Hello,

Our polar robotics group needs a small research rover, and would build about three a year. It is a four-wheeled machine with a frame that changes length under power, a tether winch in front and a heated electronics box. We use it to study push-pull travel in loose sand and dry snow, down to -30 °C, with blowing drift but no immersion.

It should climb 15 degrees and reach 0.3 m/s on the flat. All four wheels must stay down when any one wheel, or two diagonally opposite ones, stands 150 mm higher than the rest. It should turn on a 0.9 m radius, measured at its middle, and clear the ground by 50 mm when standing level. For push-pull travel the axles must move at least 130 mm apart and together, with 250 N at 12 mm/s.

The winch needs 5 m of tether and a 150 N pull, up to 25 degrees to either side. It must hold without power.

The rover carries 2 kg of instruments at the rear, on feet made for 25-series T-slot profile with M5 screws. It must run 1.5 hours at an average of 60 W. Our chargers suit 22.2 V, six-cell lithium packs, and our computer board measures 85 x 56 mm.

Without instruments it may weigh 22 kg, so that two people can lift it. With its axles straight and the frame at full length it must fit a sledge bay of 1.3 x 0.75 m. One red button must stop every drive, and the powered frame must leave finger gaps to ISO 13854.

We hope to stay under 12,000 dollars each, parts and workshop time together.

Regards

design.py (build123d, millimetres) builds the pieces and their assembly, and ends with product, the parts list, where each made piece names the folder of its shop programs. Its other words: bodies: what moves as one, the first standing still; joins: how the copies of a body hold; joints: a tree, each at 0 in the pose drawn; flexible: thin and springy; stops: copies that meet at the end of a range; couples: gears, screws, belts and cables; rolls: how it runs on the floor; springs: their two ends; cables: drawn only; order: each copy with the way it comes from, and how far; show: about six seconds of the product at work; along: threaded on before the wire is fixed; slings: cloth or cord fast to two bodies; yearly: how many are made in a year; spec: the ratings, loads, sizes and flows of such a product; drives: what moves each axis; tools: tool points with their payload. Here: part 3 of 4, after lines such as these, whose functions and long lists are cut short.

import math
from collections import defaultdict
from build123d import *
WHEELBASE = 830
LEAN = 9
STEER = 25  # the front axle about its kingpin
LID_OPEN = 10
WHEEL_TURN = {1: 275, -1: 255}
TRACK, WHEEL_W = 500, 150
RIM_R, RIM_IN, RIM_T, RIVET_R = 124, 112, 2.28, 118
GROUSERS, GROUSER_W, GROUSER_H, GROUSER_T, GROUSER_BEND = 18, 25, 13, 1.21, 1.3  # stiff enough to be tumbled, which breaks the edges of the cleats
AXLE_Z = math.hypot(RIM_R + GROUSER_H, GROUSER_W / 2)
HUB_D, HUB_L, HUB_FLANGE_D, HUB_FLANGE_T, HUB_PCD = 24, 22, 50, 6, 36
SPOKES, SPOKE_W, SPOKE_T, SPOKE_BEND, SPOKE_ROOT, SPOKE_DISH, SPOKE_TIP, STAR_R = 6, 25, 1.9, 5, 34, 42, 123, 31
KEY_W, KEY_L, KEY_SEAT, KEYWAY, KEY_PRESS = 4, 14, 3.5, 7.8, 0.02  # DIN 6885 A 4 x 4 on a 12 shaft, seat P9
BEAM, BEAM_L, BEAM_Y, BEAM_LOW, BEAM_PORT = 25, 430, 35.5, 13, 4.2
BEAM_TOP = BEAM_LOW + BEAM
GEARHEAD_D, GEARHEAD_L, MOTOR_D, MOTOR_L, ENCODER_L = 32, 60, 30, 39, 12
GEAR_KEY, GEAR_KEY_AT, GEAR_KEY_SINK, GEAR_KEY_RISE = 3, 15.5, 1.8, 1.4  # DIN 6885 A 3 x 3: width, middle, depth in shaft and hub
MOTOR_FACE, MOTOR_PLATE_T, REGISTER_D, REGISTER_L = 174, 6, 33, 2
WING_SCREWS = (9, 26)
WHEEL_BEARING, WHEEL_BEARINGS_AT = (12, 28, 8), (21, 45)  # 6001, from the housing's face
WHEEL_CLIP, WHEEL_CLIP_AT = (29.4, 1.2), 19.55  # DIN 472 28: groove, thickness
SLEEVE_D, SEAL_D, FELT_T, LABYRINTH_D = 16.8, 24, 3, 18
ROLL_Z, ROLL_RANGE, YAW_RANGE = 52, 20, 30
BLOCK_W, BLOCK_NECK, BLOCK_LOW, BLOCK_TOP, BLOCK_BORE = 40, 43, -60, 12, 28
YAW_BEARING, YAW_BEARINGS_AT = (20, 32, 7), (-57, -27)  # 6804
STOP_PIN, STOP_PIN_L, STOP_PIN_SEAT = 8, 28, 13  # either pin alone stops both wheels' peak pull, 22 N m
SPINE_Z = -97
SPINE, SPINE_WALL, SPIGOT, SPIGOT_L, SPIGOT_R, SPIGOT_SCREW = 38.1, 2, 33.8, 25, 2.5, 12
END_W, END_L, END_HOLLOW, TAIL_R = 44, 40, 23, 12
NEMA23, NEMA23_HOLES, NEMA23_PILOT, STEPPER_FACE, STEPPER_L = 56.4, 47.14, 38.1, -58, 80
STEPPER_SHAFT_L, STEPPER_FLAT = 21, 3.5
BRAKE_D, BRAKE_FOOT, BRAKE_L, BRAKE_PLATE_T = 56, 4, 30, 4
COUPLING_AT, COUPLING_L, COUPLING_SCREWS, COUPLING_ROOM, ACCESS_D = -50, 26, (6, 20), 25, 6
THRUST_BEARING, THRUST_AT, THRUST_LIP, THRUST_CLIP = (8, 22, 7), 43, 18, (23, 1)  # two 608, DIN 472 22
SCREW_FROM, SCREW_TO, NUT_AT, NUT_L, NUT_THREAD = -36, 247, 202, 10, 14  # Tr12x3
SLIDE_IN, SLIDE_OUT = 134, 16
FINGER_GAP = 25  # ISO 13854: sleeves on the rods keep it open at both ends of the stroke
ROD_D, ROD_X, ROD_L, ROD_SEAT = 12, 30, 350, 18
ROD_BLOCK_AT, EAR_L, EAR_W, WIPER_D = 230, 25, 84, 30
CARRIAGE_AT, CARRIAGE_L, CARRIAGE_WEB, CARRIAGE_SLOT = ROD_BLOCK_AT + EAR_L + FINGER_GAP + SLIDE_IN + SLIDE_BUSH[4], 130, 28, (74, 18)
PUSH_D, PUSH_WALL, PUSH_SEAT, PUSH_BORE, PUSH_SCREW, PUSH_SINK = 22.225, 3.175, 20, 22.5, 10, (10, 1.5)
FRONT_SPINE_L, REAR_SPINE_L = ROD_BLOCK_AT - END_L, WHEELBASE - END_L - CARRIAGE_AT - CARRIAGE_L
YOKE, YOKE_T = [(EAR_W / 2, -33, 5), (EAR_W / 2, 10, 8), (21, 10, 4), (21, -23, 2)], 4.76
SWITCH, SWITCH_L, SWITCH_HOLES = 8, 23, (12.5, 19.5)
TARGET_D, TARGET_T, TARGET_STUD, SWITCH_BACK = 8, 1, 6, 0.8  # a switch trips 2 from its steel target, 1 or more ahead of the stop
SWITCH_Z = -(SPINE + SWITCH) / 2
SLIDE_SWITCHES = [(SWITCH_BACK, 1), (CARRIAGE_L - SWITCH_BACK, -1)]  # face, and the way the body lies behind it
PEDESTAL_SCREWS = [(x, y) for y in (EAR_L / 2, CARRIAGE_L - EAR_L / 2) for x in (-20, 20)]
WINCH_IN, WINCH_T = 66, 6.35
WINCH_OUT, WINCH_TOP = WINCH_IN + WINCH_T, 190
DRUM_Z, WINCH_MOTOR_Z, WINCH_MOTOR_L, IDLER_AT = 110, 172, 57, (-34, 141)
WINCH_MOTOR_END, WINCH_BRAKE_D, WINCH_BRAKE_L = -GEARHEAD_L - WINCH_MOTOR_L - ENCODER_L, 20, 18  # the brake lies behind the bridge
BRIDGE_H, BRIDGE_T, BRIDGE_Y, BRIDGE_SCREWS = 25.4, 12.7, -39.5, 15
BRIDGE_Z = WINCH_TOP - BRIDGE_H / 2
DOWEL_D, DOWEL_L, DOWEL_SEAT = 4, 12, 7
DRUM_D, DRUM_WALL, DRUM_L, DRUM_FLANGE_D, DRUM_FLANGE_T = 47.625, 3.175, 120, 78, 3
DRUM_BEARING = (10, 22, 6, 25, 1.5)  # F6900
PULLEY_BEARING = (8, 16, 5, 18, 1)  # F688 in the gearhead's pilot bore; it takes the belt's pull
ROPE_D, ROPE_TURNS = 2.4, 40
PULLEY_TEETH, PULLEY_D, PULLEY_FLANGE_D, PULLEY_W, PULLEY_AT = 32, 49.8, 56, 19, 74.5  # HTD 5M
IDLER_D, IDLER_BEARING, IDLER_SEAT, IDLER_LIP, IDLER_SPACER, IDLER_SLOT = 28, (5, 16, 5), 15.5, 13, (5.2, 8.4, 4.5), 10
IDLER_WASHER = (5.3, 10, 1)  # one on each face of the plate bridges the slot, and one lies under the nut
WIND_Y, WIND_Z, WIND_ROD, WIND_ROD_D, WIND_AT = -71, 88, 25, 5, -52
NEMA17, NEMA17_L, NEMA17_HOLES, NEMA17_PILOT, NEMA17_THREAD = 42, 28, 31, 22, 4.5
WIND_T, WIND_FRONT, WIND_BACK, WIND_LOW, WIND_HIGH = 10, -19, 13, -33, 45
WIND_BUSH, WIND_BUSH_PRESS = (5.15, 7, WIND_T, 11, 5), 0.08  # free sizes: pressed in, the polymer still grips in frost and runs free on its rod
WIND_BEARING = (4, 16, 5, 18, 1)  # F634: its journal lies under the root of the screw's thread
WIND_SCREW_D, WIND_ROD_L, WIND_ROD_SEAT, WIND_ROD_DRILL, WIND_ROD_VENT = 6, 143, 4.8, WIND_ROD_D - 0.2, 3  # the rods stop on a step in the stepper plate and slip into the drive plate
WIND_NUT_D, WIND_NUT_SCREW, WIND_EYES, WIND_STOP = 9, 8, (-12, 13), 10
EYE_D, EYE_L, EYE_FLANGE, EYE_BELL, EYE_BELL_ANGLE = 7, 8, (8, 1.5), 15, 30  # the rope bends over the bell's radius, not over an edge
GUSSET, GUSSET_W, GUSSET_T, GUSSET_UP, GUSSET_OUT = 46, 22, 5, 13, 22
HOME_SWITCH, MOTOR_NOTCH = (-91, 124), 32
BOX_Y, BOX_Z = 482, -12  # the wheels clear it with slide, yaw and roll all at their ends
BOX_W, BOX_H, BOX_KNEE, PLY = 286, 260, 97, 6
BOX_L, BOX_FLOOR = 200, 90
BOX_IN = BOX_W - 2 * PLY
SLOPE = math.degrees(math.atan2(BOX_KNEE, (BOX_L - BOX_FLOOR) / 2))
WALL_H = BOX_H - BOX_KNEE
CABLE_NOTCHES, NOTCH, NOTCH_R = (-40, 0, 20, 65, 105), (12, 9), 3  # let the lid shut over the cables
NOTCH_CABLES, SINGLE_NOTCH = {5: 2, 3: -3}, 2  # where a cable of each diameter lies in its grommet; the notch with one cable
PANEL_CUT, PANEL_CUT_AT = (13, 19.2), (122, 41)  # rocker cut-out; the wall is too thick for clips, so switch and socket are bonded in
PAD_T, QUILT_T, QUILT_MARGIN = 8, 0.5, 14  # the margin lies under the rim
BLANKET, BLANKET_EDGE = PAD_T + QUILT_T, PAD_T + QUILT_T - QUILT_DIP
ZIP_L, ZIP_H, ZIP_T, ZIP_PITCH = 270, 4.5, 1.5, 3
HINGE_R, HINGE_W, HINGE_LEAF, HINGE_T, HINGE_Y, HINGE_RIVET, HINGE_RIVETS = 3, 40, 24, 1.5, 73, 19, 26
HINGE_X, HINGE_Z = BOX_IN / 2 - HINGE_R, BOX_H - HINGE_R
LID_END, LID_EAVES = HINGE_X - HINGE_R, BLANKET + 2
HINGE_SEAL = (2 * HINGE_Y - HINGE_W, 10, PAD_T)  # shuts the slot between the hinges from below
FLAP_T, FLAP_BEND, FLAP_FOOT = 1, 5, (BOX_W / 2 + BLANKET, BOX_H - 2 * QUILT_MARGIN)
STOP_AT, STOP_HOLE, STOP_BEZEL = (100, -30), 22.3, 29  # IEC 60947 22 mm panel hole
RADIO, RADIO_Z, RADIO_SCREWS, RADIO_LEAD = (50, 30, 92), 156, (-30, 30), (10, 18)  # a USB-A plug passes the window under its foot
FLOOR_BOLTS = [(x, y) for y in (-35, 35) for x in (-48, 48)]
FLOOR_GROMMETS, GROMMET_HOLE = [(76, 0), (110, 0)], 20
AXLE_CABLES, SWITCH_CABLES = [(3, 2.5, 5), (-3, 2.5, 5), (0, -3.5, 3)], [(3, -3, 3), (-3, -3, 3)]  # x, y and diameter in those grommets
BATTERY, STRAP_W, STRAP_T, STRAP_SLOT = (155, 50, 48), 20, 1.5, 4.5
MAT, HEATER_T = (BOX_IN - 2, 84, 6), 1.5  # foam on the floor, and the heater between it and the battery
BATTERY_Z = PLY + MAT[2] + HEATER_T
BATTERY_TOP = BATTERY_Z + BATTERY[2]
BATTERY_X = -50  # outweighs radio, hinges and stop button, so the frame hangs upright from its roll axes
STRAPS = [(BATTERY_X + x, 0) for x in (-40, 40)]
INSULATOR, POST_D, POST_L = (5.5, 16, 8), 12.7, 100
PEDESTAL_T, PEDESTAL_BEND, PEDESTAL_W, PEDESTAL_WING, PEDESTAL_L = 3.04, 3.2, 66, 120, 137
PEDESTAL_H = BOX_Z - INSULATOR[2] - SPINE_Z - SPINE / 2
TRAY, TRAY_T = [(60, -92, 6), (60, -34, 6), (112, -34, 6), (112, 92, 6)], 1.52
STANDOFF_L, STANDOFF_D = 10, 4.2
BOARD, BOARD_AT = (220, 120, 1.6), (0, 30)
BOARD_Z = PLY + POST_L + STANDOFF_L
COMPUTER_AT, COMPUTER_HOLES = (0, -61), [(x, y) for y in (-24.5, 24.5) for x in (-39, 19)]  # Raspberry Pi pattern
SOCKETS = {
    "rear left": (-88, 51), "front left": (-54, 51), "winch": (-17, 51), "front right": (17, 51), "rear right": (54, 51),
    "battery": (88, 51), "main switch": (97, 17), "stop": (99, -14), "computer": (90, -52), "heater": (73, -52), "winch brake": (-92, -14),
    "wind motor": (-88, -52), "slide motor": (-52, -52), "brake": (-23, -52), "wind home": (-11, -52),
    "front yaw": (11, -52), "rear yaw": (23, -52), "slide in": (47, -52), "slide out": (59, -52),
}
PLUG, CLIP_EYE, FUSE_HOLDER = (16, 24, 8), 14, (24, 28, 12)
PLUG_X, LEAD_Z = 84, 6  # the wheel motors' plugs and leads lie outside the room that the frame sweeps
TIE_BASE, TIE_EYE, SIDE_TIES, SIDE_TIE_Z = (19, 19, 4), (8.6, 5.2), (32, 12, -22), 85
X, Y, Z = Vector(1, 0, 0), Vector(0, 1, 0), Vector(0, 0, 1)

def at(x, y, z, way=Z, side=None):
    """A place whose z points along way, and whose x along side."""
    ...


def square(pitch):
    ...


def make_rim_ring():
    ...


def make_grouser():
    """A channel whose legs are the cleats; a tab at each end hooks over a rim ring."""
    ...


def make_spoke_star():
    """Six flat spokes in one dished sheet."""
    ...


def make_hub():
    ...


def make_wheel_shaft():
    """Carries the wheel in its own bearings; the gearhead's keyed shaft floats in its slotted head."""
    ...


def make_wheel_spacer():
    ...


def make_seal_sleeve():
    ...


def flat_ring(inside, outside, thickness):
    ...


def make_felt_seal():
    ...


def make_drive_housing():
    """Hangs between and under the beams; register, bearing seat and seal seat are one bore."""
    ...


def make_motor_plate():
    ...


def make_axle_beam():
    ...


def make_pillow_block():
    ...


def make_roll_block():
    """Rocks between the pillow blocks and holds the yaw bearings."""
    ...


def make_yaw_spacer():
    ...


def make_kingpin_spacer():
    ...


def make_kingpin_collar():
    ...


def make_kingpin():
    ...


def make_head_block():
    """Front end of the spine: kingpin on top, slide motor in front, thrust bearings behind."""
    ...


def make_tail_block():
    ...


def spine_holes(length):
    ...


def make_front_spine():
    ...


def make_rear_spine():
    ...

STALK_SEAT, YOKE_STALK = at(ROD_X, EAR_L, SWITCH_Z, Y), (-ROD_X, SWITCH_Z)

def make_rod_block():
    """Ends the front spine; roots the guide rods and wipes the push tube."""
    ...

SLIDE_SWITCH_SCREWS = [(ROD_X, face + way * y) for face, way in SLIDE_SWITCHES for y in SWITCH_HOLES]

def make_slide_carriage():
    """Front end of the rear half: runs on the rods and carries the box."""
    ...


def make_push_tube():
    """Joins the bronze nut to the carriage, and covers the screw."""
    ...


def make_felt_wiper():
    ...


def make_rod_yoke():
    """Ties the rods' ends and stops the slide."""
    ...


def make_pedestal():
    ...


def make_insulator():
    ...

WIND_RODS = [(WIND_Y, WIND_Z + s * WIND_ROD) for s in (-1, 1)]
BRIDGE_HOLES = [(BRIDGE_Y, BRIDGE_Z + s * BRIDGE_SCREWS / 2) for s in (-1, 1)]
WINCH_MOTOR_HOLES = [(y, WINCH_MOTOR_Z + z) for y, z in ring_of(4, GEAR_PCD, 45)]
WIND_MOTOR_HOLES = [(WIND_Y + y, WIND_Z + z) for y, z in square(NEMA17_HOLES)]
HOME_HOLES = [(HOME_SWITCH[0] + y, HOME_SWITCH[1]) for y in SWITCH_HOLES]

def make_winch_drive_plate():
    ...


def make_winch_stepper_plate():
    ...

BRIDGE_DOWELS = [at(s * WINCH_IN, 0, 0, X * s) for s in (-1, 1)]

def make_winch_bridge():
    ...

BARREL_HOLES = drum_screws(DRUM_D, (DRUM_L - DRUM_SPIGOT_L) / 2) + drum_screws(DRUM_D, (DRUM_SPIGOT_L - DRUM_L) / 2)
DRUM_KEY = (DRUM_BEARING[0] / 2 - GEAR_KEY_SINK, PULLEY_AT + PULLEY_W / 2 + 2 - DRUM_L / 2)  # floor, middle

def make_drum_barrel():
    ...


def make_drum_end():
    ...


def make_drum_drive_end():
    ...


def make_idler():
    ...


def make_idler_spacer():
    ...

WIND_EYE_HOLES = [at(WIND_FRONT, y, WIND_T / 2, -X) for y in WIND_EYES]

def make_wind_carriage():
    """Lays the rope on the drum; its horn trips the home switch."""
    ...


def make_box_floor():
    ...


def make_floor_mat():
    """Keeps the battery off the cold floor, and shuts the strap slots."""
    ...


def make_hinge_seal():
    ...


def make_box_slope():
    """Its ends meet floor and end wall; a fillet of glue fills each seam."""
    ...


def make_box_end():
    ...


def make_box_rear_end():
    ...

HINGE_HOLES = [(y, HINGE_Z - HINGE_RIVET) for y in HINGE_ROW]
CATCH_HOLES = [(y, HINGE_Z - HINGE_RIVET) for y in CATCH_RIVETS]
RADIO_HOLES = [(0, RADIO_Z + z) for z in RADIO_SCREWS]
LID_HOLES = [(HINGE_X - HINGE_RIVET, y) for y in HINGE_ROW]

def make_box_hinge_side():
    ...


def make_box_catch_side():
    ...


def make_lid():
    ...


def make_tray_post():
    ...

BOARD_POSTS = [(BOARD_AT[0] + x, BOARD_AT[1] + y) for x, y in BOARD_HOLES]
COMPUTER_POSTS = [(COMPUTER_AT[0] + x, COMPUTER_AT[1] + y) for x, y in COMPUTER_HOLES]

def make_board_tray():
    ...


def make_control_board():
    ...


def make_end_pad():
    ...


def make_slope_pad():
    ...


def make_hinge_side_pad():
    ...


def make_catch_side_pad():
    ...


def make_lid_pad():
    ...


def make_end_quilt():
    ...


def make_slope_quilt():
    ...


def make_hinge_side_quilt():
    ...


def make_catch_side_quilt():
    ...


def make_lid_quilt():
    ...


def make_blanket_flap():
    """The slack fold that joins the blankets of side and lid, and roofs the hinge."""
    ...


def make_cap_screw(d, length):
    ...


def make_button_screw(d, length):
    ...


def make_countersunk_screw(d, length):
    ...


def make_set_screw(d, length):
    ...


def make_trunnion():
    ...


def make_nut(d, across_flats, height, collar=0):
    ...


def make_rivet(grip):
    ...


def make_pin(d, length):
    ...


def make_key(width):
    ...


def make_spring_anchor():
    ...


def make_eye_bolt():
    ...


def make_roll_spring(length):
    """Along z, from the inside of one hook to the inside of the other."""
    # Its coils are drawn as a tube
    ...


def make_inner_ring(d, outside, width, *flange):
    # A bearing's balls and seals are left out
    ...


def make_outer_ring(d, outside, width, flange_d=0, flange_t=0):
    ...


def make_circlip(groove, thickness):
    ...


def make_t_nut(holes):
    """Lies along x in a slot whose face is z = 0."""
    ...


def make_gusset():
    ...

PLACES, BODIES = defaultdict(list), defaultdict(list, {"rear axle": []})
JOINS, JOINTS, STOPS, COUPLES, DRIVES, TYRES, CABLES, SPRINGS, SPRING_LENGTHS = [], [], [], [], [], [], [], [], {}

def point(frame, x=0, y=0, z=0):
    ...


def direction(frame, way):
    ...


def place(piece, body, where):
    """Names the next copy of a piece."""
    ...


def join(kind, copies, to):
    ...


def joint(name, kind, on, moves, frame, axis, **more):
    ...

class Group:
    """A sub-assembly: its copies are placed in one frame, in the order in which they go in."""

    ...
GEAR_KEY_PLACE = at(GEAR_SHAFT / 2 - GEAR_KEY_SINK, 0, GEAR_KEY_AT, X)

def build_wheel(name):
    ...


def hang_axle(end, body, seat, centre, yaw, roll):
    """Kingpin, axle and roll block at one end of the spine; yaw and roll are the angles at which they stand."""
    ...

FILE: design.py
def build_spine():
    """Both halves of the frame and the slide between them; gives the two end blocks."""
    spine = Group("spine", FRAME * Pos(0, 0, SPINE_Z), "front frame")

    def along(y, x=0):
        return at(x, y, 0, Y, -Z)

    def switch_target(group, where):
        """A steel disc on a rubber stalk, which gives way to a finger."""
        stalk = group.put("Target stalk", where)
        join("glue", group.put("Switch target", where * Pos(0, 0, FINGER_GAP)), stalk)

    head = spine.put("Head block")
    spindle = Group("slide screw", spine.frame, "slide screw")
    lead_screw = spindle.put("Slide screw", along(0))
    nut = place("Slide nut, thread lock", "rear frame", spine.frame * along(NUT_AT))
    spindle.steps[0]["put"].append(nut)
    for y in (THRUST_AT + THRUST_BEARING[2], THRUST_AT):
        join("press", spindle.bearing("Thrust bearing", "slide screw", "front frame", along(y), -Z, 110)[1], head)
    spindle.put("Thrust nut, thread lock", along(THRUST_AT - 4), -Z, 100)
    spine.take(spindle, Y, 110)
    join("snap", spine.put("Thrust circlip", along(THRUST_AT + 2 * THRUST_BEARING[2]), Z, 200), head)

    motor = Group("slide motor", spine.frame, "front frame")
    stepper, _, _, rotor = motor.unit(["Slide motor", "Slide brake", "Brake plate", ("Slide motor shaft", "slide screw")], along(STEPPER_FACE))
    motor.put("Coupling", along(COUPLING_AT), body="slide screw")
    motor.put("Set screw M4x6, thread lock", at(0, COUPLING_AT + COUPLING_SCREWS[0], -STEPPER_FLAT - 6, -Z), body="slide screw")
    spine.take(motor, -Y, 50)
    spine.each("Cap screw M4x90", [at(x, STEPPER_FACE - STEPPER_L - BRAKE_FOOT, z, -Y) for x, z in square(NEMA23_HOLES)], travel=130)
    spine.put("Set screw M4x6, thread lock", at(0, COUPLING_AT + COUPLING_SCREWS[1], -2.5 - 6, -Z), body="slide screw")
    join("press", spine.put("Access plug", at(0, COUPLING_AT + COUPLING_SCREWS[1], -SPINE / 2, -Z)), head)
    spine.put("Push tube", at(0, NUT_AT + NUT_L, 0, Y), Z, 50, "rear frame")
    spine.put("Front spine", Pos(0, END_L, 0), Y, 425)

    guide = Group("guide rods", spine.frame * Pos(0, ROD_BLOCK_AT, 0), "front frame")
    rod_block = guide.put("Rod block")
    join("glue", guide.put("Felt wiper", along(EAR_L - FELT_T - 0.3)), rod_block)
    switch_target(guide, STALK_SEAT)
    rods = guide.each("Guide rod", [along(EAR_L - ROD_SEAT, s * ROD_X) for s in (-1, 1)])
    sleeves = guide.each("Slide stop sleeve", [along(EAR_L, s * ROD_X) for s in (-1, 1)], travel=ROD_L)
    guide.each("Cap screw M6x16", [at(s * ROD_X, 0, 0, -Y) for s in (-1, 1)], travel=50)
    spine.take(guide, Y, 255)
    spine.each("Screw M4x8, thread lock", [Pos(0, END_L, 0) * hole for hole in spine_holes(FRONT_SPINE_L)])

    slider = Group("slide carriage", spine.frame * Pos(0, CARRIAGE_AT, 0), "rear frame")
    carriage = slider.put("Slide carriage")
    bushes = slider.each("Slide bush", [at(s * ROD_X, y, 0, way) for y, way in ((0, -Y), (CARRIAGE_L, Y)) for s in (-1, 1)])
    join("press", bushes, carriage)
    slider.each("Limit switch", [at(ROD_X, face, -SPINE / 2, -Z, X * -way) for face, way in SLIDE_SWITCHES])
    slider.each("Screw M3x14", [at(x, y, -SPINE / 2 - SWITCH, -Z) for x, y in SLIDE_SWITCH_SCREWS])
    spine.take(slider, Y, 185)
    spine.put("Cap screw M5x35, thread lock", at(0, CARRIAGE_AT + PUSH_SCREW, PUSH_SINK[1] - SPINE / 2, -Z), travel=50, body="rear frame")  # pins the push tube, in double shear
    spine.put("Rear spine", Pos(0, CARRIAGE_AT + CARRIAGE_L, 0), Y, body="rear frame")
    tail = spine.put("Tail block", Pos(0, WHEELBASE, 0), Y, body="rear frame")
    spine.each("Screw M4x8, thread lock", [Pos(0, CARRIAGE_AT + CARRIAGE_L, 0) * hole for hole in spine_holes(REAR_SPINE_L)], body="rear frame")
    rod_end = ROD_BLOCK_AT + EAR_L - ROD_SEAT + ROD_L
    sleeves += spine.each("Slide stop sleeve", [along(rod_end - FINGER_GAP, s * ROD_X) for s in (-1, 1)])
    for k, rod in enumerate(rods):
        join("glue", sleeves[k::2], rod)
    end_stop = Group("rod yoke", spine.frame * Pos(0, rod_end, 0), "front frame")
    end_stop.put("Rod yoke", at(0, 0, 0, Y, -X))
    switch_target(end_stop, at(ROD_X, 0, SWITCH_Z, -Y))
    spine.take(end_stop, -Z, 50)
    spine.each("Cap screw M6x16", [at(s * ROD_X, rod_end + YOKE_T, 0, Y) for s in (-1, 1)])
    rover.steps += spine.steps

    joint("frame slide", "slide", "rear frame", "front frame", spine.frame * Pos(0, CARRIAGE_AT + CARRIAGE_L / 2, 0), -Y, range=[-SLIDE_IN, SLIDE_OUT])
    joint("slide screw", "hinge", "front frame", "slide screw", spine.frame * Pos(0, THRUST_AT, 0), Y)
    STOPS.extend([{"joint": "frame slide", "at": -SLIDE_IN, "between": [sleeves[0], bushes[0]]}, {"joint": "frame slide", "at": SLIDE_OUT, "between": [sleeves[2], bushes[2]]}])
    COUPLES.append({"follows": "slide screw", "drive": "frame slide", "ratio": -360 / 3, "between": [lead_screw, nut], "unit": True})
    # 0.45 N m at 300 rpm x 2 pi / 3 mm x 0.33 efficiency
    DRIVES.append({"joint": "frame slide", "by": [stepper, rotor], "rated": 300, "peak": 450, "speed": 15, "brake": True})
    return head, tail


def build_winch():
    winch = Group("winch", AXLE_FRAMES["front"], "front axle")

    def across(x, y=0, z=0, way=1, side=None):
        return at(x, y, z, X * way, side)

    drive_plate = winch.put("Winch drive plate", across(WINCH_IN))
    # Its three bearings are pressed in by their outer rings while the bare plate lies on the anvil; both motors' shafts slip into them later
    pulley_rings = winch.bearing("Pulley bearing", "winch motor", "front axle", across(WINCH_OUT + PULLEY_BEARING[4], 0, WINCH_MOTOR_Z, -1), -Z)
    wind_rings = winch.bearing("Level-wind bearing", "wind screw", "front axle", across(WINCH_IN, WIND_Y, WIND_Z), -Z)
    drive_rings = winch.bearing("Drum bearing", "drum", "front axle", across(WINCH_IN - DRUM_BEARING[4], 0, DRUM_Z), -Z)
    join("press", [outer for _, outer in (pulley_rings, wind_rings, drive_rings)], drive_plate)
    winch.put("Washer M5", across(WINCH_IN, *IDLER_AT, -1))
    winch.put("Cap screw M5x35, thread lock", across(WINCH_IN - IDLER_WASHER[2], *IDLER_AT, -1))
    winch.put("Washer M5", across(WINCH_OUT, *IDLER_AT))
    idler_foot = WINCH_OUT + IDLER_WASHER[2]
    winch.put("Idler spacer", across(idler_foot, *IDLER_AT))
    motor_at = across(WINCH_IN, 0, WINCH_MOTOR_Z, side=Z)
    case, _, _, output = winch.unit(["Winch gearmotor", "Winch motor encoder", "Winch brake", ("Winch gearmotor shaft", "winch motor")], motor_at, -Z)
    join("glue", pulley_rings[0], output)  # medium-strength anaerobic retaining compound, so that the ring does not creep under the belt's pull
    winch.each("Countersunk screw M3x10", [across(WINCH_OUT, *hole) for hole in WINCH_MOTOR_HOLES])
    join("press", winch.put("Gear key", motor_at * GEAR_KEY_PLACE, body="winch motor"), output)

    drum = Group("drum", winch.frame * across(0, 0, DRUM_Z, side=-Z), "drum")
    barrel = drum.put("Drum barrel")
    join("linked", drum.put("Wire rope", in_place="wound"), barrel)  # anchored now, and wound on by the finished winch
    drive_end, free_end = drum.put("Drum drive end", Pos(0, 0, DRUM_L / 2)), drum.put("Drum end", at(0, 0, -DRUM_L / 2, -Z))
    drum.each("Screw M4x8, thread lock", BARREL_HOLES)
    free_rings = drum.bearing("Drum bearing", "drum", "front axle", at(0, 0, DRUM_BEARING[4] - WINCH_IN, -Z))
    winch.take(drum, -Z, 160)
    join("press", winch.put("Gear key", across(DRUM_L / 2, 0, DRUM_Z, side=-Z) * at(DRUM_KEY[0], 0, DRUM_KEY[1], X), travel=10, body="drum"), drive_end)
    tie_bar = Group("winch bridge", winch.frame * Pos(0, BRIDGE_Y, BRIDGE_Z), "front axle")
    bridge = tie_bar.put("Winch bridge")
    join("press", tie_bar.each("Bridge dowel", [seat * Pos(0, 0, -DOWEL_SEAT) for seat in BRIDGE_DOWELS]), bridge)
    winch.take(tie_bar, -X, 20)
    winch.each("Screw M4x16", [across(WINCH_OUT, *hole) for hole in BRIDGE_HOLES])

    wind = Group("level wind", winch.frame, "front axle")
    stepper_plate = wind.put("Winch stepper plate", across(-WINCH_OUT))
    stepper, lead_screw = wind.unit(["Level-wind motor", ("Level-wind screw", "wind screw")], across(-WINCH_OUT, WIND_Y, WIND_Z), -Z, 160)
    wind.each("Screw M3x10", [across(-WINCH_IN, *hole) for hole in WIND_MOTOR_HOLES])
    wind.put("Home switch", across(-WINCH_IN, *HOME_SWITCH, side=-Z))
    wind.each("Screw M3x14", [across(SWITCH - WINCH_IN, *hole) for hole in HOME_HOLES])
    rods = wind.each("Level-wind rod", [across(-WINCH_IN - WIND_ROD_SEAT, *rod) for rod in WIND_RODS])
    buffer = wind.put("Stop sleeve", across(-WINCH_IN, *WIND_RODS[0]), Z, 150)
    runner = Group("level-wind carriage", winch.frame * across(WIND_AT, WIND_Y, WIND_Z), "wind carriage")
    carriage = runner.put("Level-wind carriage")
    bushes = runner.each("Level-wind bush", [Pos(0, s * WIND_ROD, WIND_T) for s in (-1, 1)])
    nut = runner.put("Level-wind nut", Pos(0, 0, WIND_T))
    runner.each("Screw M3x12", [Pos(s * WIND_NUT_SCREW, 0, WIND_T + 3) for s in (-1, 1)])
    join("glue", runner.each("Rope eyelet", WIND_EYE_HOLES + [at(WIND_BACK, WIND_EYES[0], WIND_T / 2, X)]), carriage)
    join("glue", runner.put("Switch target", at(WIND_FRONT + TARGET_D / 2, HOME_SWITCH[1] - WIND_Z, 0, -Z)), carriage)
    wind.take(runner, Z, 140)
    winch.take(wind, -X, 160)  # rods, lead screw, dowel and drum bearing all slip in, so the winch opens again for a new rope
    winch.each("Screw M4x16", [across(-WINCH_OUT, *hole, -1) for hole in BRIDGE_HOLES])

    winch.put("Rope eye", TETHER_END, body="wind carriage")

    # The belt is laid round both loose pulleys, and goes onto the shafts with them; the bushes are then drawn tight from the open side
    belt_drive = Group("belt drive", winch.frame, "front axle")
    seats = {"drum": across(PULLEY_AT, 0, DRUM_Z, side=-Z), "winch motor": across(PULLEY_AT, 0, WINCH_MOTOR_Z, side=Z)}
    pulleys = [belt_drive.put("Pulley", seat, body=body) for body, seat in seats.items()]
    belt = belt_drive.put("Belt", across(PULLEY_AT + PULLEY_W / 2, 0, IDLER_AT[1]), in_place="threaded")
    winch.take(belt_drive, X, 30)
    for piece, (body, seat), pulley, journal in zip(("Drum taper bush", "Motor taper bush"), seats.items(), pulleys, (drive_end, output)):
        join("clamp", [pulley, journal], winch.put(piece, seat, body=body))
    roller = Group("idler", winch.frame * across(idler_foot + IDLER_SPACER[2], *IDLER_AT), "idler")
    idler = roller.put("Idler", Pos(0, 0, IDLER_SEAT - PULLEY_W))
    for z in (0, IDLER_BEARING[2]):
        join("press", roller.bearing("Idler bearing", "front axle", "idler", Pos(0, 0, z))[1], idler)
    winch.take(roller, Z, 40)
    stack = idler_foot + IDLER_SPACER[2] + 2 * IDLER_BEARING[2]
    winch.put("Idler spacer", across(stack, *IDLER_AT))
    winch.put("Washer M5", across(stack + IDLER_SPACER[2], *IDLER_AT))
    winch.put("Lock nut M5", across(stack + IDLER_SPACER[2] + IDLER_WASHER[2], *IDLER_AT))

    for copies, to in ((rods, stepper_plate), (drive_rings[0], drive_end), (free_rings[0], free_end), (bushes, carriage)):
        join("press", copies, to)
    join("glue", buffer, rods[0])

    for name, body, y, z in (("winch", "drum", 0, DRUM_Z), ("winch motor", "winch motor", 0, WINCH_MOTOR_Z), ("idler", "idler", *IDLER_AT), ("wind screw", "wind screw", WIND_Y, WIND_Z)):
        joint(name, "hinge", "front axle", body, winch.frame * Pos(WINCH_OUT, y, z), X)
    travel = [WIND_STOP - WINCH_IN - WIND_AT, WINCH_IN - WIND_BUSH[4] - WIND_T - WIND_AT]
    joint("level wind", "slide", "front axle", "wind carriage", winch.frame * Pos(WIND_AT, WIND_Y, WIND_Z), X, range=travel)
    STOPS.extend({"joint": "level wind", "at": end, "between": pair} for end, pair in zip(travel, ([carriage, buffer], [bushes[0], drive_plate])))
    COUPLES.extend([{"follows": "winch motor", "drive": "winch", "between": pulleys[::-1], "belt": belt},
                    {"follows": "idler", "drive": "winch", "between": [idler, pulleys[0]], "belt": belt, "crossed": True},
                    {"follows": "wind screw", "drive": "level wind", "ratio": -360 / 2, "between": [lead_screw, nut], "unit": True}])
    # Winch: 42 mN m x 190 x 0.6 x 0.95, which pulls 180 N on the rope; its brake holds 0.1 N m x 190
    DRIVES.extend([{"joint": "winch", "by": [case, output], "rated": 4.5, "peak": 5.7, "speed": 144, "brake": True},
                   {"joint": "level wind", "by": [stepper, lead_screw], "rated": 140, "peak": 165, "speed": 10}])
    return winch


def blanket(group, name, face, wall, zips=()):
    """A pad and its quilt, bonded aside and then put on one wall; gives the quilt."""
    panel = Group("blanket of " + wall, group.frame * face, group.body)
    foam = panel.put(name + " pad")
    cloth = panel.put(name + " quilt")
    join("glue", cloth, foam)
    if zips:
        join("sew", panel.each("Zip half", zips), cloth)
    group.take(panel, Z, 50)
    join("glue", foam, wall)
    return cloth

def build_box():
    """The glued shell, bolted to its pedestal."""
    box = Group("box shell", BOX, "rear frame")
    catch_side = box.put("Box catch side", CATCH_FACE * Pos(0, 0, -PLY))
    floor = box.put("Box floor", Pos(), X)
    slopes = [box.put("Box slope", turn * SLOPE_FACE * Pos(0, 0, -PLY), X * s) for turn, s in BOX_ENDS]
    ends = [box.put(piece, turn * END_FACE * Pos(0, 0, -PLY), X * s) for piece, (turn, s) in zip(("Box end", "Box rear end"), BOX_ENDS)]
    mat = box.put("Floor mat", Pos(0, 0, PLY), X, BOX_W)
    join("glue", mat, floor)
    hinge_side = box.put("Box hinge side", HINGE_FACE * Pos(0, 0, -PLY))
    for side in (catch_side, hinge_side):
        join("glue", [floor, *slopes, *ends], side)
    join("snap", [box.put(piece, Pos(*hole), -Z) for piece, hole in zip(("Grommet", "Switch cable grommet"), FLOOR_GROMMETS)], floor)
    box.put("Lid catch", at(-BOX_IN / 2, 0, BOX_H, X), Y)
    hinges = []
    for y in (-HINGE_Y, HINGE_Y):
        hinges += [box.unit(["Hinge wall leaf"], at(HINGE_X, y, HINGE_Z, -Y), Y)]
        hinges[-1].append(place("Hinge lid leaf", "lid", LID * at(HINGE_X, y, -HINGE_R, -Y)))
    box.each("Box rivet", [face * Pos(*hole) for face, holes in ((CATCH_FACE, CATCH_HOLES), (HINGE_FACE, HINGE_HOLES)) for hole in holes])
    join("glue", box.put("Hinge seal", at(BOX_IN / 2, 0, BOX_H - HINGE_SEAL[1] / 2, -X), Y), hinge_side)
    for k, x in enumerate(CABLE_NOTCHES):
        join("glue", box.put("Notch grommet" if k == SINGLE_NOTCH else "Twin notch grommet", END_FACE * Pos(x, WALL_H), Y), ends[0])
    blanket(box, "Catch side", CATCH_FACE, catch_side)
    hinge_quilt = blanket(box, "Hinge side", HINGE_FACE, hinge_side)
    zip_x, zip_out = (ZIP_L - BOX_W) / 2, BLANKET_EDGE - ZIP_T
    for (turn, s), slope, wall in zip(BOX_ENDS, slopes, ends):
        blanket(box, "Slope", turn * SLOPE_FACE, slope)
        blanket(box, "End", turn * END_FACE, wall, [at(s * zip_x, WALL_H - QUILT_MARGIN, zip_out, Y)])
    box.unit(["Radio", "Antenna"], HINGE_FACE * Pos(0, RADIO_Z))
    for x, y in RADIO_HOLES:
        for piece, z in (("Large washer M4", -PLY), ("Cap screw M4x12", -PLY - 1)):
            box.put(piece, HINGE_FACE * at(x, y, z, -Z), path=[point(Rot(Y=LEAN), -40), point(Rot(Y=LEAN), z=BOX_H)])

    cover = Group("lid", LID, "lid")
    lid = cover.put("Lid")
    join("glue", cover.put("Catch strike", Pos(6 - BOX_IN / 2, 0, 0), -Z), lid)
    joint("lid", "hinge", "rear frame", "lid", BOX * Pos(HINGE_X, 0, HINGE_Z), Y, range=[-LID_OPEN, 90 - LID_OPEN], holds_by=hinges[0])
    STOPS.extend([{"joint": "lid", "at": -LID_OPEN, "between": [lid, catch_side]}, {"joint": "lid", "at": 90 - LID_OPEN, "between": [lid, hinge_side]}])

    fitted = Group("box", BOX, "rear frame")
    fitted.steps = rover.steps
    stand = Pos(0, CARRIAGE_AT - BOX_Y, -INSULATOR[2] - PEDESTAL_H)
    fitted.put("Pedestal", stand)
    fitted.each("Screw M5x12, thread lock", [stand * Pos(x, y, PEDESTAL_T) for x, y in PEDESTAL_SCREWS], travel=80)
    fitted.each("Insulating spacer", [Pos(x, y, -INSULATOR[2]) for x, y in FLOOR_BOLTS])
    fitted.take(box, Z, 60)
    fitted.each("Cap screw M5x25, thread lock", [at(x, y, -INSULATOR[2] - PEDESTAL_T, -Z) for x, y in FLOOR_BOLTS], travel=130)
    fitted.each("Tray post", [Pos(x, y, PLY) for x, y in FLOOR_BOLTS], travel=BOX_H)
    lowered = [point(Rot(Y=LEAN), z=10), point(Rot(Y=LEAN), 25), point(Rot(Y=LEAN), z=BOX_H)]
    join("glue", fitted.put("Battery heater", Pos(BATTERY_X, 0, BATTERY_Z - HEATER_T), path=lowered), mat)
    battery = fitted.put("Battery", Pos(BATTERY_X, 0, BATTERY_Z), path=lowered[1:])
    straps = [fitted.put("Battery strap", Pos(*where), in_place="threaded") for where in STRAPS]
    join("tie", straps, battery)  # closed by hook and loop
    join("tie", straps, floor)
    join("glue", fitted.put("Charge fuse", FUSE_AT, path=[point(Rot(Y=LEAN), 25), point(Rot(Y=LEAN), z=BOX_H)]), catch_side)

    deck = Group("board tray", BOX * Pos(0, 0, PLY + POST_L), "rear frame")
    tray = deck.put("Board tray")
    for piece, places in (("Standoff M3", BOARD_POSTS), ("Standoff M2.5", COMPUTER_POSTS)):
        join("press", deck.each(piece, [Pos(x, y, 0) for x, y in places], -Z), tray)
    past_hinges = Z - X / 20
    fitted.take(deck, past_hinges, WALL_H)
    fitted.each("Screw M5x10, thread lock", [Pos(x, y, PLY + POST_L + TRAY_T) for x, y in FLOOR_BOLTS], travel=WALL_H)
    fitted.put("Control board", Pos(*BOARD_AT, BOARD_Z), past_hinges, WALL_H)
    fitted.each("Screw M3x8", [Pos(x, y, BOARD_Z + BOARD[2]) for x, y in BOARD_POSTS], travel=WALL_H)
    fitted.put("Computer", Pos(*COMPUTER_AT, BOARD_Z), Z, WALL_H)
    fitted.each("Screw M2.5x6", [Pos(x, y, BOARD_Z + 1.5) for x, y in COMPUTER_POSTS], travel=WALL_H)
    for piece, (turn, _), wall in zip(("Main switch", "Charge socket"), BOX_ENDS, ends):
        join("glue", fitted.put(piece, turn * END_FACE * Pos(*PANEL_CUT_AT) * Rot(Z=90)), wall)
    fitted.take(cover, Z, 60)
    fitted.frame, fitted.body = LID, "lid"
    fitted.each("Box rivet", [Pos(x, y, PLY) for x, y in LID_HOLES])
    lid_quilt = blanket(fitted, "Lid", Pos(0, 0, PLY), lid, [at(zip_x, s * (BOX_L / 2 + LID_EAVES + ZIP_T / 2), ZIP_H / 2, -Z) for s in (-1, 1)])
    fitted.unit(["Emergency stop switch", "Emergency stop button"], Pos(*STOP_AT, PLY), Z, 60)
    fitted.put("Panel nut", at(*STOP_AT, 0, -Z), path=[point(Rot(Y=LEAN + LID_OPEN), x, 0, z) for x, z in ((0, -40), (-40, 0), (0, 30), (-BOX_W, 0))])
    join("sew", [hinge_quilt, lid_quilt], rover.put("Blanket flap", Pos(FLAP_FOOT[0], BOX_Y, BOX_Z + FLAP_FOOT[1]), Y, BOX_L))


def wheel_frame(axle, s):
    """The wheel's middle, turned from the level."""
    return at(*point(axle, s * TRACK / 2), direction(axle, X * s)) * Rot(Z=WHEEL_TURN[s])


SIDES = (("right", 1), ("left", -1))  # as seen from ahead
FRAME = Pos(0, 0, AXLE_Z + ROLL_Z) * Rot(Y=LEAN)
FRONT_ROLL = math.degrees(math.atan(math.tan(math.radians(LEAN)) * math.cos(math.radians(STEER))))  # keeps the steered axle level
UPRIGHT = {"rear roll": LEAN, "front roll": round(FRONT_ROLL, 2)}  # both kingpins plumb
AXLE_FRAMES = {"front": FRAME * Rot(Z=-STEER) * Rot(Y=-FRONT_ROLL) * Pos(0, 0, -ROLL_Z), "rear": Pos(0, WHEELBASE, AXLE_Z)}
WHEEL_FRAMES = {f"{end} {side} wheel": wheel_frame(axle, s) for end, axle in AXLE_FRAMES.items() for side, s in SIDES}
BOX = FRAME * Pos(0, BOX_Y, BOX_Z)
LID = BOX * Pos(HINGE_X, 0, HINGE_Z) * Rot(Y=LID_OPEN) * Pos(-HINGE_X, 0, HINGE_R)
BOX_ENDS = ((Pos(), 1), (Rot(Z=180), -1))
HINGE_FACE, CATCH_FACE, END_FACE = at(BOX_W / 2, 0, 0, X), at(-BOX_W / 2, 0, 0, -X), at(0, -BOX_L / 2, BOX_KNEE, -Y)
FUSE_AT = at(-BOX_IN / 2, 10, 98, X)
TETHER_END = at(WIND_AT + WIND_T / 2, WIND_Y + WIND_FRONT - EYE_FLANGE[1], WIND_Z + WIND_EYES[0], -Y)
SLOPE_FACE = Pos(0, -BOX_FLOOR / 2, 0) * Rot(X=180 - SLOPE)

rover = Group("rover", FRAME, "rear frame")
head_block, tail_block = build_spine()
hang_axle("front", "front frame", head_block, Pos(), -STEER, -FRONT_ROLL)
hang_axle("rear", "rear frame", tail_block, Pos(0, WHEELBASE, 0), 0, -LEAN)
gussets = [FRAME.inverse() * AXLE_FRAMES["front"] * at(s * WINCH_OUT, y, BEAM_TOP, Z, X * s) for s in (-1, 1) for y in (-BEAM_Y, BEAM_Y)]
rover.each("Gusset", gussets, body="front axle")
rover.each("Screw M5x12, thread lock", [gusset * Pos(GUSSET_OUT, 0, GUSSET_T) for gusset in gussets], travel=60, body="front axle")
rover.take(build_winch(), Z, 80)
rover.each("Screw M5x10, thread lock", [gusset * at(GUSSET_T, 0, GUSSET_UP, X) for gusset in gussets], travel=50, body="front axle")
build_box()
for wheel_name, wheel_at in WHEEL_FRAMES.items():
    rover.take(build_wheel(wheel_name), Z, 110)
    rover.put("Hub washer", FRAME.inverse() * wheel_at * Pos(0, 0, HUB_L / 2), Z, 80, wheel_name)
    rover.put("Screw M5x12, thread lock", FRAME.inverse() * wheel_at * Pos(0, 0, HUB_L / 2 + 2), Z, 80, wheel_name)


# ================================================================ Harness
def station_on(body, frame):
    """Makes the points of a cable that a body carries; way is the cable's direction there."""
    return lambda x, y, z, way=None: [body, Vector(point(frame, x, y, z)), None if way is None else Vector(direction(frame, way))]


def cable(d, colour, *stations):
    spots, through = [spot for _, spot, _ in stations], []
    for k, (body, spot, way) in enumerate(stations):
        if way is None:
            way = (spot - spots[k - 1]).normalized() + (spots[k + 1] - spot).normalized()
        through.append([body, point(Pos(spot)), direction(Pos(), way)])
    CABLES.append({"d": d, "finish": colour if colour == "steel" else colour + " rubber", "through": through})


def leads(d, colours, across, *stations, fan=1):
    """Single wires side by side; where they hang free they lie fan times as far apart."""
    for k, colour in enumerate(colours):
        shift = Vector(across) * (d + 0.4) * (k - (len(colours) - 1) / 2)
        cable(d, colour, *[[body, spot + shift * (fan if way is None else 1), way] for body, spot, way in stations])


def inline_plug(body, frame, where, stuck_to, piece="Inline plug"):
    """A keyed plug and socket along y; gives the station where the cable arrives and the one where the leads go on."""
    join("glue", rover.put(piece, FRAME.inverse() * frame * where, Z, 60, body), stuck_to)
    on_plug = station_on(body, frame * where)
    return [on_plug(0, s * PLUG[1] / 2, PLUG[2] / 2, Y) for s in (-1, 1)]


def from_socket(name, rise=20):
    x, y = (a + b for a, b in zip(SOCKETS[name], BOARD_AT))
    return [in_box(x, y, BOARD_Z + BOARD[2] + z, Z) for z in (1, rise)]


def over_rim(socket, notch, d=5):
    """Out through the grommet in a notch, which takes the pull."""
    x, z = CABLE_NOTCHES[notch] + NOTCH_CABLES[d], BOX_H - NOTCH[1] / 2
    between = in_box((x + SOCKETS[socket][0]) / 2, (SOCKETS[socket][1] + BOARD_AT[1]) / 2 - 28, z - 45)
    return [*from_socket(socket, 12), between, in_box(x, PLY + 2 - BOX_L / 2, z, -Y), in_box(x, -BOX_L / 2 - 2, z, -Y)]


def through_floor(socket, grommet, lane, aside):
    """Over the board's edge, down through a tie beside the tray and out by a grommet."""
    x, y = (a + b for a, b in zip(FLOOR_GROMMETS[grommet], aside[:2]))
    wall = BOX_IN / 2 - TIE_BASE[2] - TIE_EYE[1] / 2
    down = [in_box(wall, lane, z, -Z) for z in (BOARD_Z, SIDE_TIE_Z - 4)] + [in_box(x, y, z, -Z) for z in (16, -4)]
    return [*from_socket(socket), in_box(wall - 28, lane, BOARD_Z + 52), *down]


def wheel_pigtail(end, s):
    """A wheel motor's leads and their plug on the beam that faces the box; s is the side as seen from outside."""
    axle = AXLE_FRAMES[end] * Rot(Z=180 * (end == "rear"))
    on_axle = station_on(end + " axle", axle)
    arrives, goes_on = inline_plug(end + " axle", axle, on_beam(s * PLUG_X), INNER_BEAMS[end])
    for colour, aside in (("red", 1.5), ("yellow", -1.5)):  # motor pair, encoder cores
        start = [goes_on[0], goes_on[1] + Vector(direction(axle, X)) * s * aside, goes_on[2]]
        cap = MOTOR_FACE - GEARHEAD_L - MOTOR_L - ENCODER_L
        cable(2.5, colour, start, on_axle(s * (PLUG_X - 2 + aside), 38, 1, (-s, -3, 0)), on_axle(s * cap, 20 - aside, LEAD_Z, X * -s),
              on_axle(s * (cap - 11 + aside), 9, LEAD_Z, -Y), on_axle(s * cap, aside - 2, LEAD_Z, X * s))
    return [on_axle(s * PLUG_X, 95, 85, (0, -3, -1)), arrives]


def on_beam(x):
    return at(x, BEAM_Y + BEAM / 2, BEAM_LOW + BEAM / 2, Y)


INNER_BEAMS = {"front": "Axle beam-2", "rear": "Axle beam-3"}
SPINE_FRAME = FRAME * Pos(0, 0, SPINE_Z)
in_box, on_lid, on_front = station_on("rear frame", BOX), station_on("lid", LID), station_on("front axle", AXLE_FRAMES["front"])
off_box = station_on("rear frame", BOX * Pos(0, -BOX_L / 2, 0))
on_head, on_tail = station_on("front frame", SPINE_FRAME), station_on("rear frame", SPINE_FRAME)
on_front_block, on_rear_block = station_on("front roll block", FRAME * Rot(Z=-STEER)), station_on("rear roll block", FRAME * Pos(0, WHEELBASE, 0))
on_wind = station_on("wind carriage", AXLE_FRAMES["front"] * Pos(WIND_AT + WIND_T / 2, WIND_Y, WIND_Z + WIND_EYES[0]))
POWER, PHASES = ("red", "black"), ("red", "white", "green", "black")

# Inside the box
leads(2.6, POWER, Y, *from_socket("battery"), in_box(106, 70, 158), in_box(127, 58, BOARD_Z, -Z), in_box(115, 22, 52), in_box(BATTERY_X + BATTERY[0] / 2, 17, BATTERY_Z + 26, -X))
leads(2.6, POWER, X, *from_socket("main switch"), in_box(112, 0, 190), in_box(PANEL_CUT_AT[0], -55, 144), in_box(PANEL_CUT_AT[0], 17 - BOX_L / 2, BOX_KNEE + PANEL_CUT_AT[1], -Y))
on_fuse = station_on("rear frame", BOX * FUSE_AT * Pos(0, 0, FUSE_HOLDER[2] / 2))
plus, minus = (in_box(-PANEL_CUT_AT[0], BOX_L / 2 - 17, BOX_KNEE + PANEL_CUT_AT[1] + z, -Y) for z in (2, -2))
cable(2.6, "red", plus, in_box(-128, 35, 138), on_fuse(0, FUSE_HOLDER[1] / 2, 0, -Y))
cable(2.6, "red", on_fuse(0, -FUSE_HOLDER[1] / 2, 0, -Y), in_box(-122, 10, BATTERY_TOP, -Z))
cable(2.6, "black", minus, in_box(-120, 45, 122), in_box(-119, 18, BATTERY_TOP, -Z))
cable(4, "black", *from_socket("stop"), in_box(70, 45, 180), in_box(30, 25, 200), in_box(45, -15, 196), on_lid(88, -28, -62), on_lid(*STOP_AT, PLY - 40, Z))
cable(4, "black", *from_socket("computer"), in_box(40, -38, 160), in_box(10, COMPUTER_AT[1] + 24.5, BOARD_Z + 10, -Z))
cable(3, "black", *from_socket("heater"), in_box(76, -36, 150), in_box(78, -50, BOARD_Z, -Z), in_box(72, -34, 45), in_box(BATTERY_X + BATTERY[0] / 2 + 14, -12, BATTERY_Z + 2, -X))
cable(4, "black", in_box(42.5, COMPUTER_AT[1], BOARD_Z + 12, X), in_box(85, -55, 150), in_box(106, -20, RADIO_Z), in_box(128, 0, RADIO_Z, X), in_box(BOX_W / 2, 0, RADIO_Z, X))

# Over the front rim to the winch; each hangs in a loop that lets slide, yaw and roll reach their ends together
cable(5, "black", *over_rim("winch", 0), off_box(-26, -27, 276), off_box(-16, -53, 298), off_box(-46, -85, 270), off_box(-60, -110, 210),
      off_box(-42, -150, 115), on_front(-82, 140, 118), on_front(-72, 75, 185), on_front(-62, 28, 214), on_front(WINCH_IN - GEARHEAD_L - WINCH_MOTOR_L - ENCODER_L / 2, 0, WINCH_MOTOR_Z + MOTOR_D / 2, -Z))
cable(3, "black", *over_rim("winch brake", 0, 3), off_box(-32, -27, 277), off_box(-22, -53, 300), off_box(-51, -84, 270), off_box(-65, -109, 210),
      off_box(-47, -148, 115), on_front(-87, 140, 121), on_front(-84, 75, 186), on_front(-76, 26, 208), on_front(WINCH_IN + WINCH_MOTOR_END - WINCH_BRAKE_L / 2, 0, WINCH_MOTOR_Z + WINCH_BRAKE_D / 2, -Z))
cable(3, "black", *over_rim("wind home", 1, 3), off_box(-8, -23, 240), off_box(-36, -50, 232), off_box(-62, -90, 200),
      off_box(-48, -140, 105), on_front(-90, 138, 108), on_front(-78, 70, 190), on_front(-50, 0, 208), on_front(-52, -23, 172), on_front(-56, -42, 145), on_front(SWITCH / 2 - WINCH_IN, HOME_SWITCH[0] + SWITCH_L, HOME_SWITCH[1], -Y))
arrives, goes_on = inline_plug("front axle", AXLE_FRAMES["front"], on_beam(-112), INNER_BEAMS["front"], "Stepper plug")
cable(5, "black", *over_rim("wind motor", 1), off_box(8, -22, 236), off_box(16, -25, 200), off_box(14, -35, 110), off_box(0, -80, 10), off_box(-15, -170, 0), on_front(-100, 100, 110), arrives)
leads(1.3, PHASES, direction(AXLE_FRAMES["front"], X), goes_on, on_front(-118, 25, -26), on_front(-136, -62, -36), on_front(-138, -86, -12), on_front(-108, -74, 42), on_front(-92, WIND_Y, WIND_Z - NEMA17 / 2, Z), fan=4)

# Over the front rim to the front wheels, the yaw encoder and the slide's motor and brake
cable(5, "black", *over_rim("front left", 2), off_box(23, -22, 236, -Z), off_box(48, -27, 134), off_box(60, -57, 84), off_box(24, -120, -10), *wheel_pigtail("front", -1))
cable(5, "black", *over_rim("front right", 3), off_box(70, -22, 236, -Z), off_box(83, -27, 138), off_box(74, -62, 104), *wheel_pigtail("front", 1))
cable(3, "black", *over_rim("front yaw", 3, 3), off_box(65, -22, 236, -Z), off_box(78, -27, 138), off_box(69, -62, 104), on_front_block(0, 70, 22, -Y), on_front_block(0, 11, BLOCK_TOP + 7, -Y))
arrives, goes_on = inline_plug("front frame", SPINE_FRAME, at(SPINE / 2, 160, 0, X, Z), "Front spine-1", "Stepper plug")
cable(5, "black", *over_rim("slide motor", 4), off_box(106, -22, 236, -Z), off_box(98, -17, 120), off_box(70, -15, 30), on_head(45, 225, 35), arrives)
leads(2, PHASES, X, goes_on, on_head(36, 105, -34), on_head(36, 55, -38), on_head(26, 0, -32), on_head(10, -50, -44), on_head(8, STEPPER_FACE - 8, -NEMA23 / 2, Z), fan=2)
arrives, goes_on = inline_plug("front frame", SPINE_FRAME, at(-SPINE / 2, 160, 0, -X, -Z), "Front spine-1", "Brake plug")
cable(3, "black", *over_rim("brake", 4, 3), off_box(101, -22, 236, -Z), off_box(93, -17, 120), off_box(55, -17, 35), on_head(-22, 215, 38), arrives)
leads(1.6, ("white", "white"), X, goes_on, on_head(-27, 90, -14), on_head(-14, -20, -40), on_head(14, -125, -70), on_head(12, STEPPER_FACE - STEPPER_L - BRAKE_L / 2, -24.5, Z), fan=4)

# Through the floor to the rear axle and the slide's limit switches
for y in SIDE_TIES:
    join("glue", rover.put("Cable tie", FRAME.inverse() * BOX * at(BOX_IN / 2, y, SIDE_TIE_Z, -X), in_place="tied"), "Box hinge side-1")
CLIP_Y, CLIP_Z = 640, SPINE / 2 + CLIP_EYE / 2 + 2
join("glue", rover.put("Cable clip", Pos(0, CLIP_Y, SPINE_Z + SPINE / 2), Z, 60), "Rear spine-1")
for side, s in SIDES:
    cable(5, "black", *through_floor("rear " + side, 0, SIDE_TIES[s < 0] + 1.7, AXLE_CABLES[s < 0]), in_box(68 + 3 * s, 75, -48), on_tail(s * 3, CLIP_Y, CLIP_Z - 1.5, Y), on_tail(s * 18, CLIP_Y + 45, 150), *wheel_pigtail("rear", -s))
cable(3, "black", *through_floor("rear yaw", 0, SIDE_TIES[1] - 2.5, AXLE_CABLES[2]), in_box(64, 68, -56), on_tail(0, CLIP_Y, CLIP_Z + 3.5, Y), on_rear_block(0, -70, 40), on_rear_block(0, -11, BLOCK_TOP + 7, Y))
for (face, way), socket in zip(SLIDE_SWITCHES, ("slide in", "slide out")):
    back = CARRIAGE_AT + face + way * SWITCH_L
    cable(3, "black", *through_floor(socket, 1, SIDE_TIES[2] - 1.7 * way, SWITCH_CABLES[way < 0]), on_tail(65, back + way * 28, SWITCH_Z + 6), on_tail(ROD_X, back, SWITCH_Z, Y * -way))

# The tether's end, from the drum through the level wind's eyelets to its swaged eye
cable(ROPE_D, "steel", on_front(WIND_AT + WIND_T / 2, 0, DRUM_Z - (DRUM_D + ROPE_D) / 2, (0, -6, -1)), on_wind(0, WIND_BACK + 1, 0, -Y), on_wind(0, WIND_FRONT - EYE_FLANGE[1], 0, -Y))


def copies(piece, shape):
    return [where * shape for where in PLACES[piece]]


if __name__ == "__main__":
    assembly = Compound(children=[
        *copies("Rim ring", make_rim_ring()),  # Rim ring
        *copies("Grouser", make_grouser()),  # Grouser
        *copies("Spoke star", make_spoke_star()),  # Spoke star
        *copies("Hub", make_hub()),  # Hub
        *copies("Wheel shaft", make_wheel_shaft()),  # Wheel shaft
        *copies("Wheel spacer", make_wheel_spacer()),  # Wheel spacer
        *copies("Seal sleeve", make_seal_sleeve()),  # Seal sleeve
        *copies("Felt seal", make_felt_seal()),  # Felt seal
        *copies("Drive housing", make_drive_housing()),  # Drive housing
        *copies("Motor plate", make_motor_plate()),  # Motor plate
        *copies("Axle beam", make_axle_beam()),  # Axle beam
        *copies("Pillow block", make_pillow_block()),  # Pillow block
        *copies("Roll block", make_roll_block()),  # Roll block
        *copies("Yaw spacer", make_yaw_spacer()),  # Yaw spacer
        *copies("Kingpin", make_kingpin()),  # Kingpin
        *copies("Kingpin spacer", make_kingpin_spacer()),  # Kingpin spacer
        *copies("Kingpin collar", make_kingpin_collar()),  # Kingpin collar
        *copies("Head block", make_head_block()),  # Head block
        *copies("Tail block", make_tail_block()),  # Tail block
        *copies("Front spine", make_front_spine()),  # Front spine
        *copies("Rear spine", make_rear_spine()),  # Rear spine
        *copies("Rod block", make_rod_block()),  # Rod block
        *copies("Slide carriage", make_slide_carriage()),  # Slide carriage
        *copies("Push tube", make_push_tube()),  # Push tube
        *copies("Felt wiper", make_felt_wiper()),  # Felt wiper
        *copies("Rod yoke", make_rod_yoke()),  # Rod yoke
        *copies("Pedestal", make_pedestal()),  # Pedestal
        *copies("Insulating spacer", make_insulator()),  # Insulating spacer
        *copies("Winch drive plate", make_winch_drive_plate()),  # Winch drive plate
        *copies("Winch stepper plate", make_winch_stepper_plate()),  # Winch stepper plate
        *copies("Winch bridge", make_winch_bridge()),  # Winch bridge
        *copies("Drum barrel", make_drum_barrel()),  # Drum barrel
        *copies("Drum end", make_drum_end()),  # Drum end
        *copies("Drum drive end", make_drum_drive_end()),  # Drum drive end
        *copies("Idler", make_idler()),  # Idler
        *copies("Idler spacer", make_idler_spacer()),  # Idler spacer
        *copies("Level-wind carriage", make_wind_carriage()),  # Level-wind carriage
        *copies("Box floor", make_box_floor()),  # Box floor
        *copies("Box slope", make_box_slope()),  # Box slope
        *copies("Box end", make_box_end()),  # Box end
        *copies("Box rear end", make_box_rear_end()),  # Box rear end
        *copies("Box hinge side", make_box_hinge_side()),  # Box hinge side
        *copies("Box catch side", make_box_catch_side()),  # Box catch side
        *copies("Lid", make_lid()),  # Lid
        *copies("Tray post", make_tray_post()),  # Tray post
        *copies("Board tray", make_board_tray()),  # Board tray
        *copies("Control board", make_control_board()),  # Control board
        *copies("End pad", make_end_pad()),  # End pad
        *copies("Slope pad", make_slope_pad()),  # Slope pad
        *copies("Hinge side pad", make_hinge_side_pad()),  # Hinge side pad
        *copies("Catch side pad", make_catch_side_pad()),  # Catch side pad
        *copies("Lid pad", make_lid_pad()),  # Lid pad
        *copies("End quilt", make_end_quilt()),  # End quilt
        *copies("Slope quilt", make_slope_quilt()),  # Slope quilt
        *copies("Hinge side quilt", make_hinge_side_quilt()),  # Hinge side quilt
        *copies("Catch side quilt", make_catch_side_quilt()),  # Catch side quilt
        *copies("Lid quilt", make_lid_quilt()),  # Lid quilt
        *copies("Blanket flap", make_blanket_flap()),  # Blanket flap
        *copies("Floor mat", make_floor_mat()),  # Floor mat
        *copies("Hinge seal", make_hinge_seal()),  # Hinge seal
        *copies("Screw M2.5x6", make_button_screw(2.5, 6)),  # Screw M2.5x6
        *copies("Screw M3x8", make_button_screw(3, 8)),  # Screw M3x8
        *copies("Screw M3x10", make_button_screw(3, 10)),  # Screw M3x10
        *copies("Screw M3x12", make_button_screw(3, 12)),  # Screw M3x12
        *copies("Screw M3x14", make_button_screw(3, 14)),  # Screw M3x14
        *copies("Screw M4x8, thread lock", make_button_screw(4, 8)),  # Screw M4x8, thread lock
        *copies("Screw M4x16", make_button_screw(4, 16)),  # Screw M4x16
        *copies("Screw M5x10, thread lock", make_button_screw(5, 10)),  # Screw M5x10, thread lock
        *copies("Screw M5x12, thread lock", make_button_screw(5, 12)),  # Screw M5x12, thread lock
        *copies("Cap screw M4x12", make_cap_screw(4, 12)),  # Cap screw M4x12
        *copies("Cap screw M4x90", make_cap_screw(4, 90)),  # Cap screw M4x90
        *copies("Cap screw M5x16", make_cap_screw(5, 16)),  # Cap screw M5x16
        *copies("Cap screw M5x25, thread lock", make_cap_screw(5, 25)),  # Cap screw M5x25, thread lock
        *copies("Cap screw M5x35, thread lock", make_cap_screw(5, 35)),  # Cap screw M5x35, thread lock
        *copies("Cap screw M6x16", make_cap_screw(6, 16)),  # Cap screw M6x16
        *copies("Countersunk screw M3x10", make_countersunk_screw(3, 10)),  # Countersunk screw M3x10
        *copies("Countersunk screw M4x16", make_countersunk_screw(4, 16)),  # Countersunk screw M4x16
        *copies("Set screw M4x6, thread lock", make_set_screw(4, 6)),  # Set screw M4x6, thread lock
        *copies("Set screw M5x8", make_set_screw(5, 8)),  # Set screw M5x8
        *copies("Screw M5x6, thread lock", make_button_screw(5, 6)),  # Screw M5x6, thread lock
        *copies("Lock nut M4", make_nut(4, 7, 3.2, 5)),  # Lock nut M4
        *copies("Lock nut M5", make_nut(5, 8, 4.7, 6.2)),  # Lock nut M5
        *copies("Kingpin nut, thread lock", make_nut(12, 18, 6)),  # Kingpin nut, thread lock
        *copies("Thrust nut, thread lock", make_nut(8, 13, 4)),  # Thrust nut, thread lock
        *copies("Washer M5", flat_ring(*IDLER_WASHER)),  # Washer M5
        *copies("Large washer M4", flat_ring(4.3, 12, 1)),  # Large washer M4
        *copies("Hub washer", flat_ring(5.5, 18, 2)),  # Hub washer
        *copies("Rim rivet", make_rivet(GROUSER_T + RIM_T)),  # Rim rivet
        *copies("Spoke rivet", make_rivet(GROUSER_T + RIM_T + SPOKE_T)),  # Spoke rivet
        *copies("Box rivet", make_rivet(PLY + HINGE_T)),  # Box rivet
        *copies("Standoff M3", flat_ring(3, STANDOFF_D, STANDOFF_L)),  # Standoff M3
        *copies("Standoff M2.5", flat_ring(2.5, STANDOFF_D, STANDOFF_L)),  # Standoff M2.5
        *copies("Yaw stop pin", make_pin(STOP_PIN, STOP_PIN_L)),  # Yaw stop pin
        *copies("Bridge dowel", make_pin(DOWEL_D, DOWEL_L)),  # Bridge dowel
        *copies("Encoder magnet", make_pin(6, 3)),  # Encoder magnet
        *copies("Key", make_key(KEY_W)),  # Key
        *copies("Gear key", make_key(GEAR_KEY)),  # Gear key
        *copies("Trunnion", make_trunnion()),  # Trunnion
        *copies("Spring anchor, thread lock", make_spring_anchor()),  # Spring anchor, thread lock
        *copies("Eye bolt", make_eye_bolt()),  # Eye bolt
        *copies("Roll spring, right", make_roll_spring(SPRING_LENGTHS["right"])),  # Roll spring, right
        *copies("Roll spring, left", make_roll_spring(SPRING_LENGTHS["left"])),  # Roll spring, left
        *copies("T-nut", make_t_nut([0])),  # T-nut
        *copies("Double T-nut", make_t_nut(WING_SCREWS)),  # Double T-nut
        *copies("Gusset", make_gusset()),  # Gusset
        *copies("Wheel bearing inner ring", make_inner_ring(*WHEEL_BEARING)),  # Wheel bearing inner ring
        *copies("Wheel bearing outer ring", make_outer_ring(*WHEEL_BEARING)),  # Wheel bearing outer ring
        *copies("Yaw bearing inner ring", make_inner_ring(*YAW_BEARING)),  # Yaw bearing inner ring
        *copies("Yaw bearing outer ring", make_outer_ring(*YAW_BEARING)),  # Yaw bearing outer ring
        *copies("Thrust bearing inner ring", make_inner_ring(*THRUST_BEARING)),  # Thrust bearing inner ring
        *copies("Thrust bearing outer ring", make_outer_ring(*THRUST_BEARING)),  # Thrust bearing outer ring
        *copies("Idler bearing inner ring", make_inner_ring(*IDLER_BEARING)),  # Idler bearing inner ring
        *copies("Idler bearing outer ring", make_outer_ring(*IDLER_BEARING)),  # Idler bearing outer ring
        *copies("Drum bearing inner ring", make_inner_ring(*DRUM_BEARING)),  # Drum bearing inner ring
        *copies("Drum bearing outer ring", make_outer_ring(*DRUM_BEARING)),  # Drum bearing outer ring
        *copies("Pulley bearing inner ring", make_inner_ring(*PULLEY_BEARING)),  # Pulley bearing inner ring
        *copies("Pulley bearing outer ring", make_outer_ring(*PULLEY_BEARING)),  # Pulley bearing outer ring
        *copies("Level-wind bearing inner ring", make_inner_ring(*WIND_BEARING)),  # Level-wind bearing inner ring
        *copies("Level-wind bearing outer ring", make_outer_ring(*WIND_BEARING)),  # Level-wind bearing outer ring
        *copies("Wheel circlip", make_circlip(*WHEEL_CLIP)),  # Wheel circlip
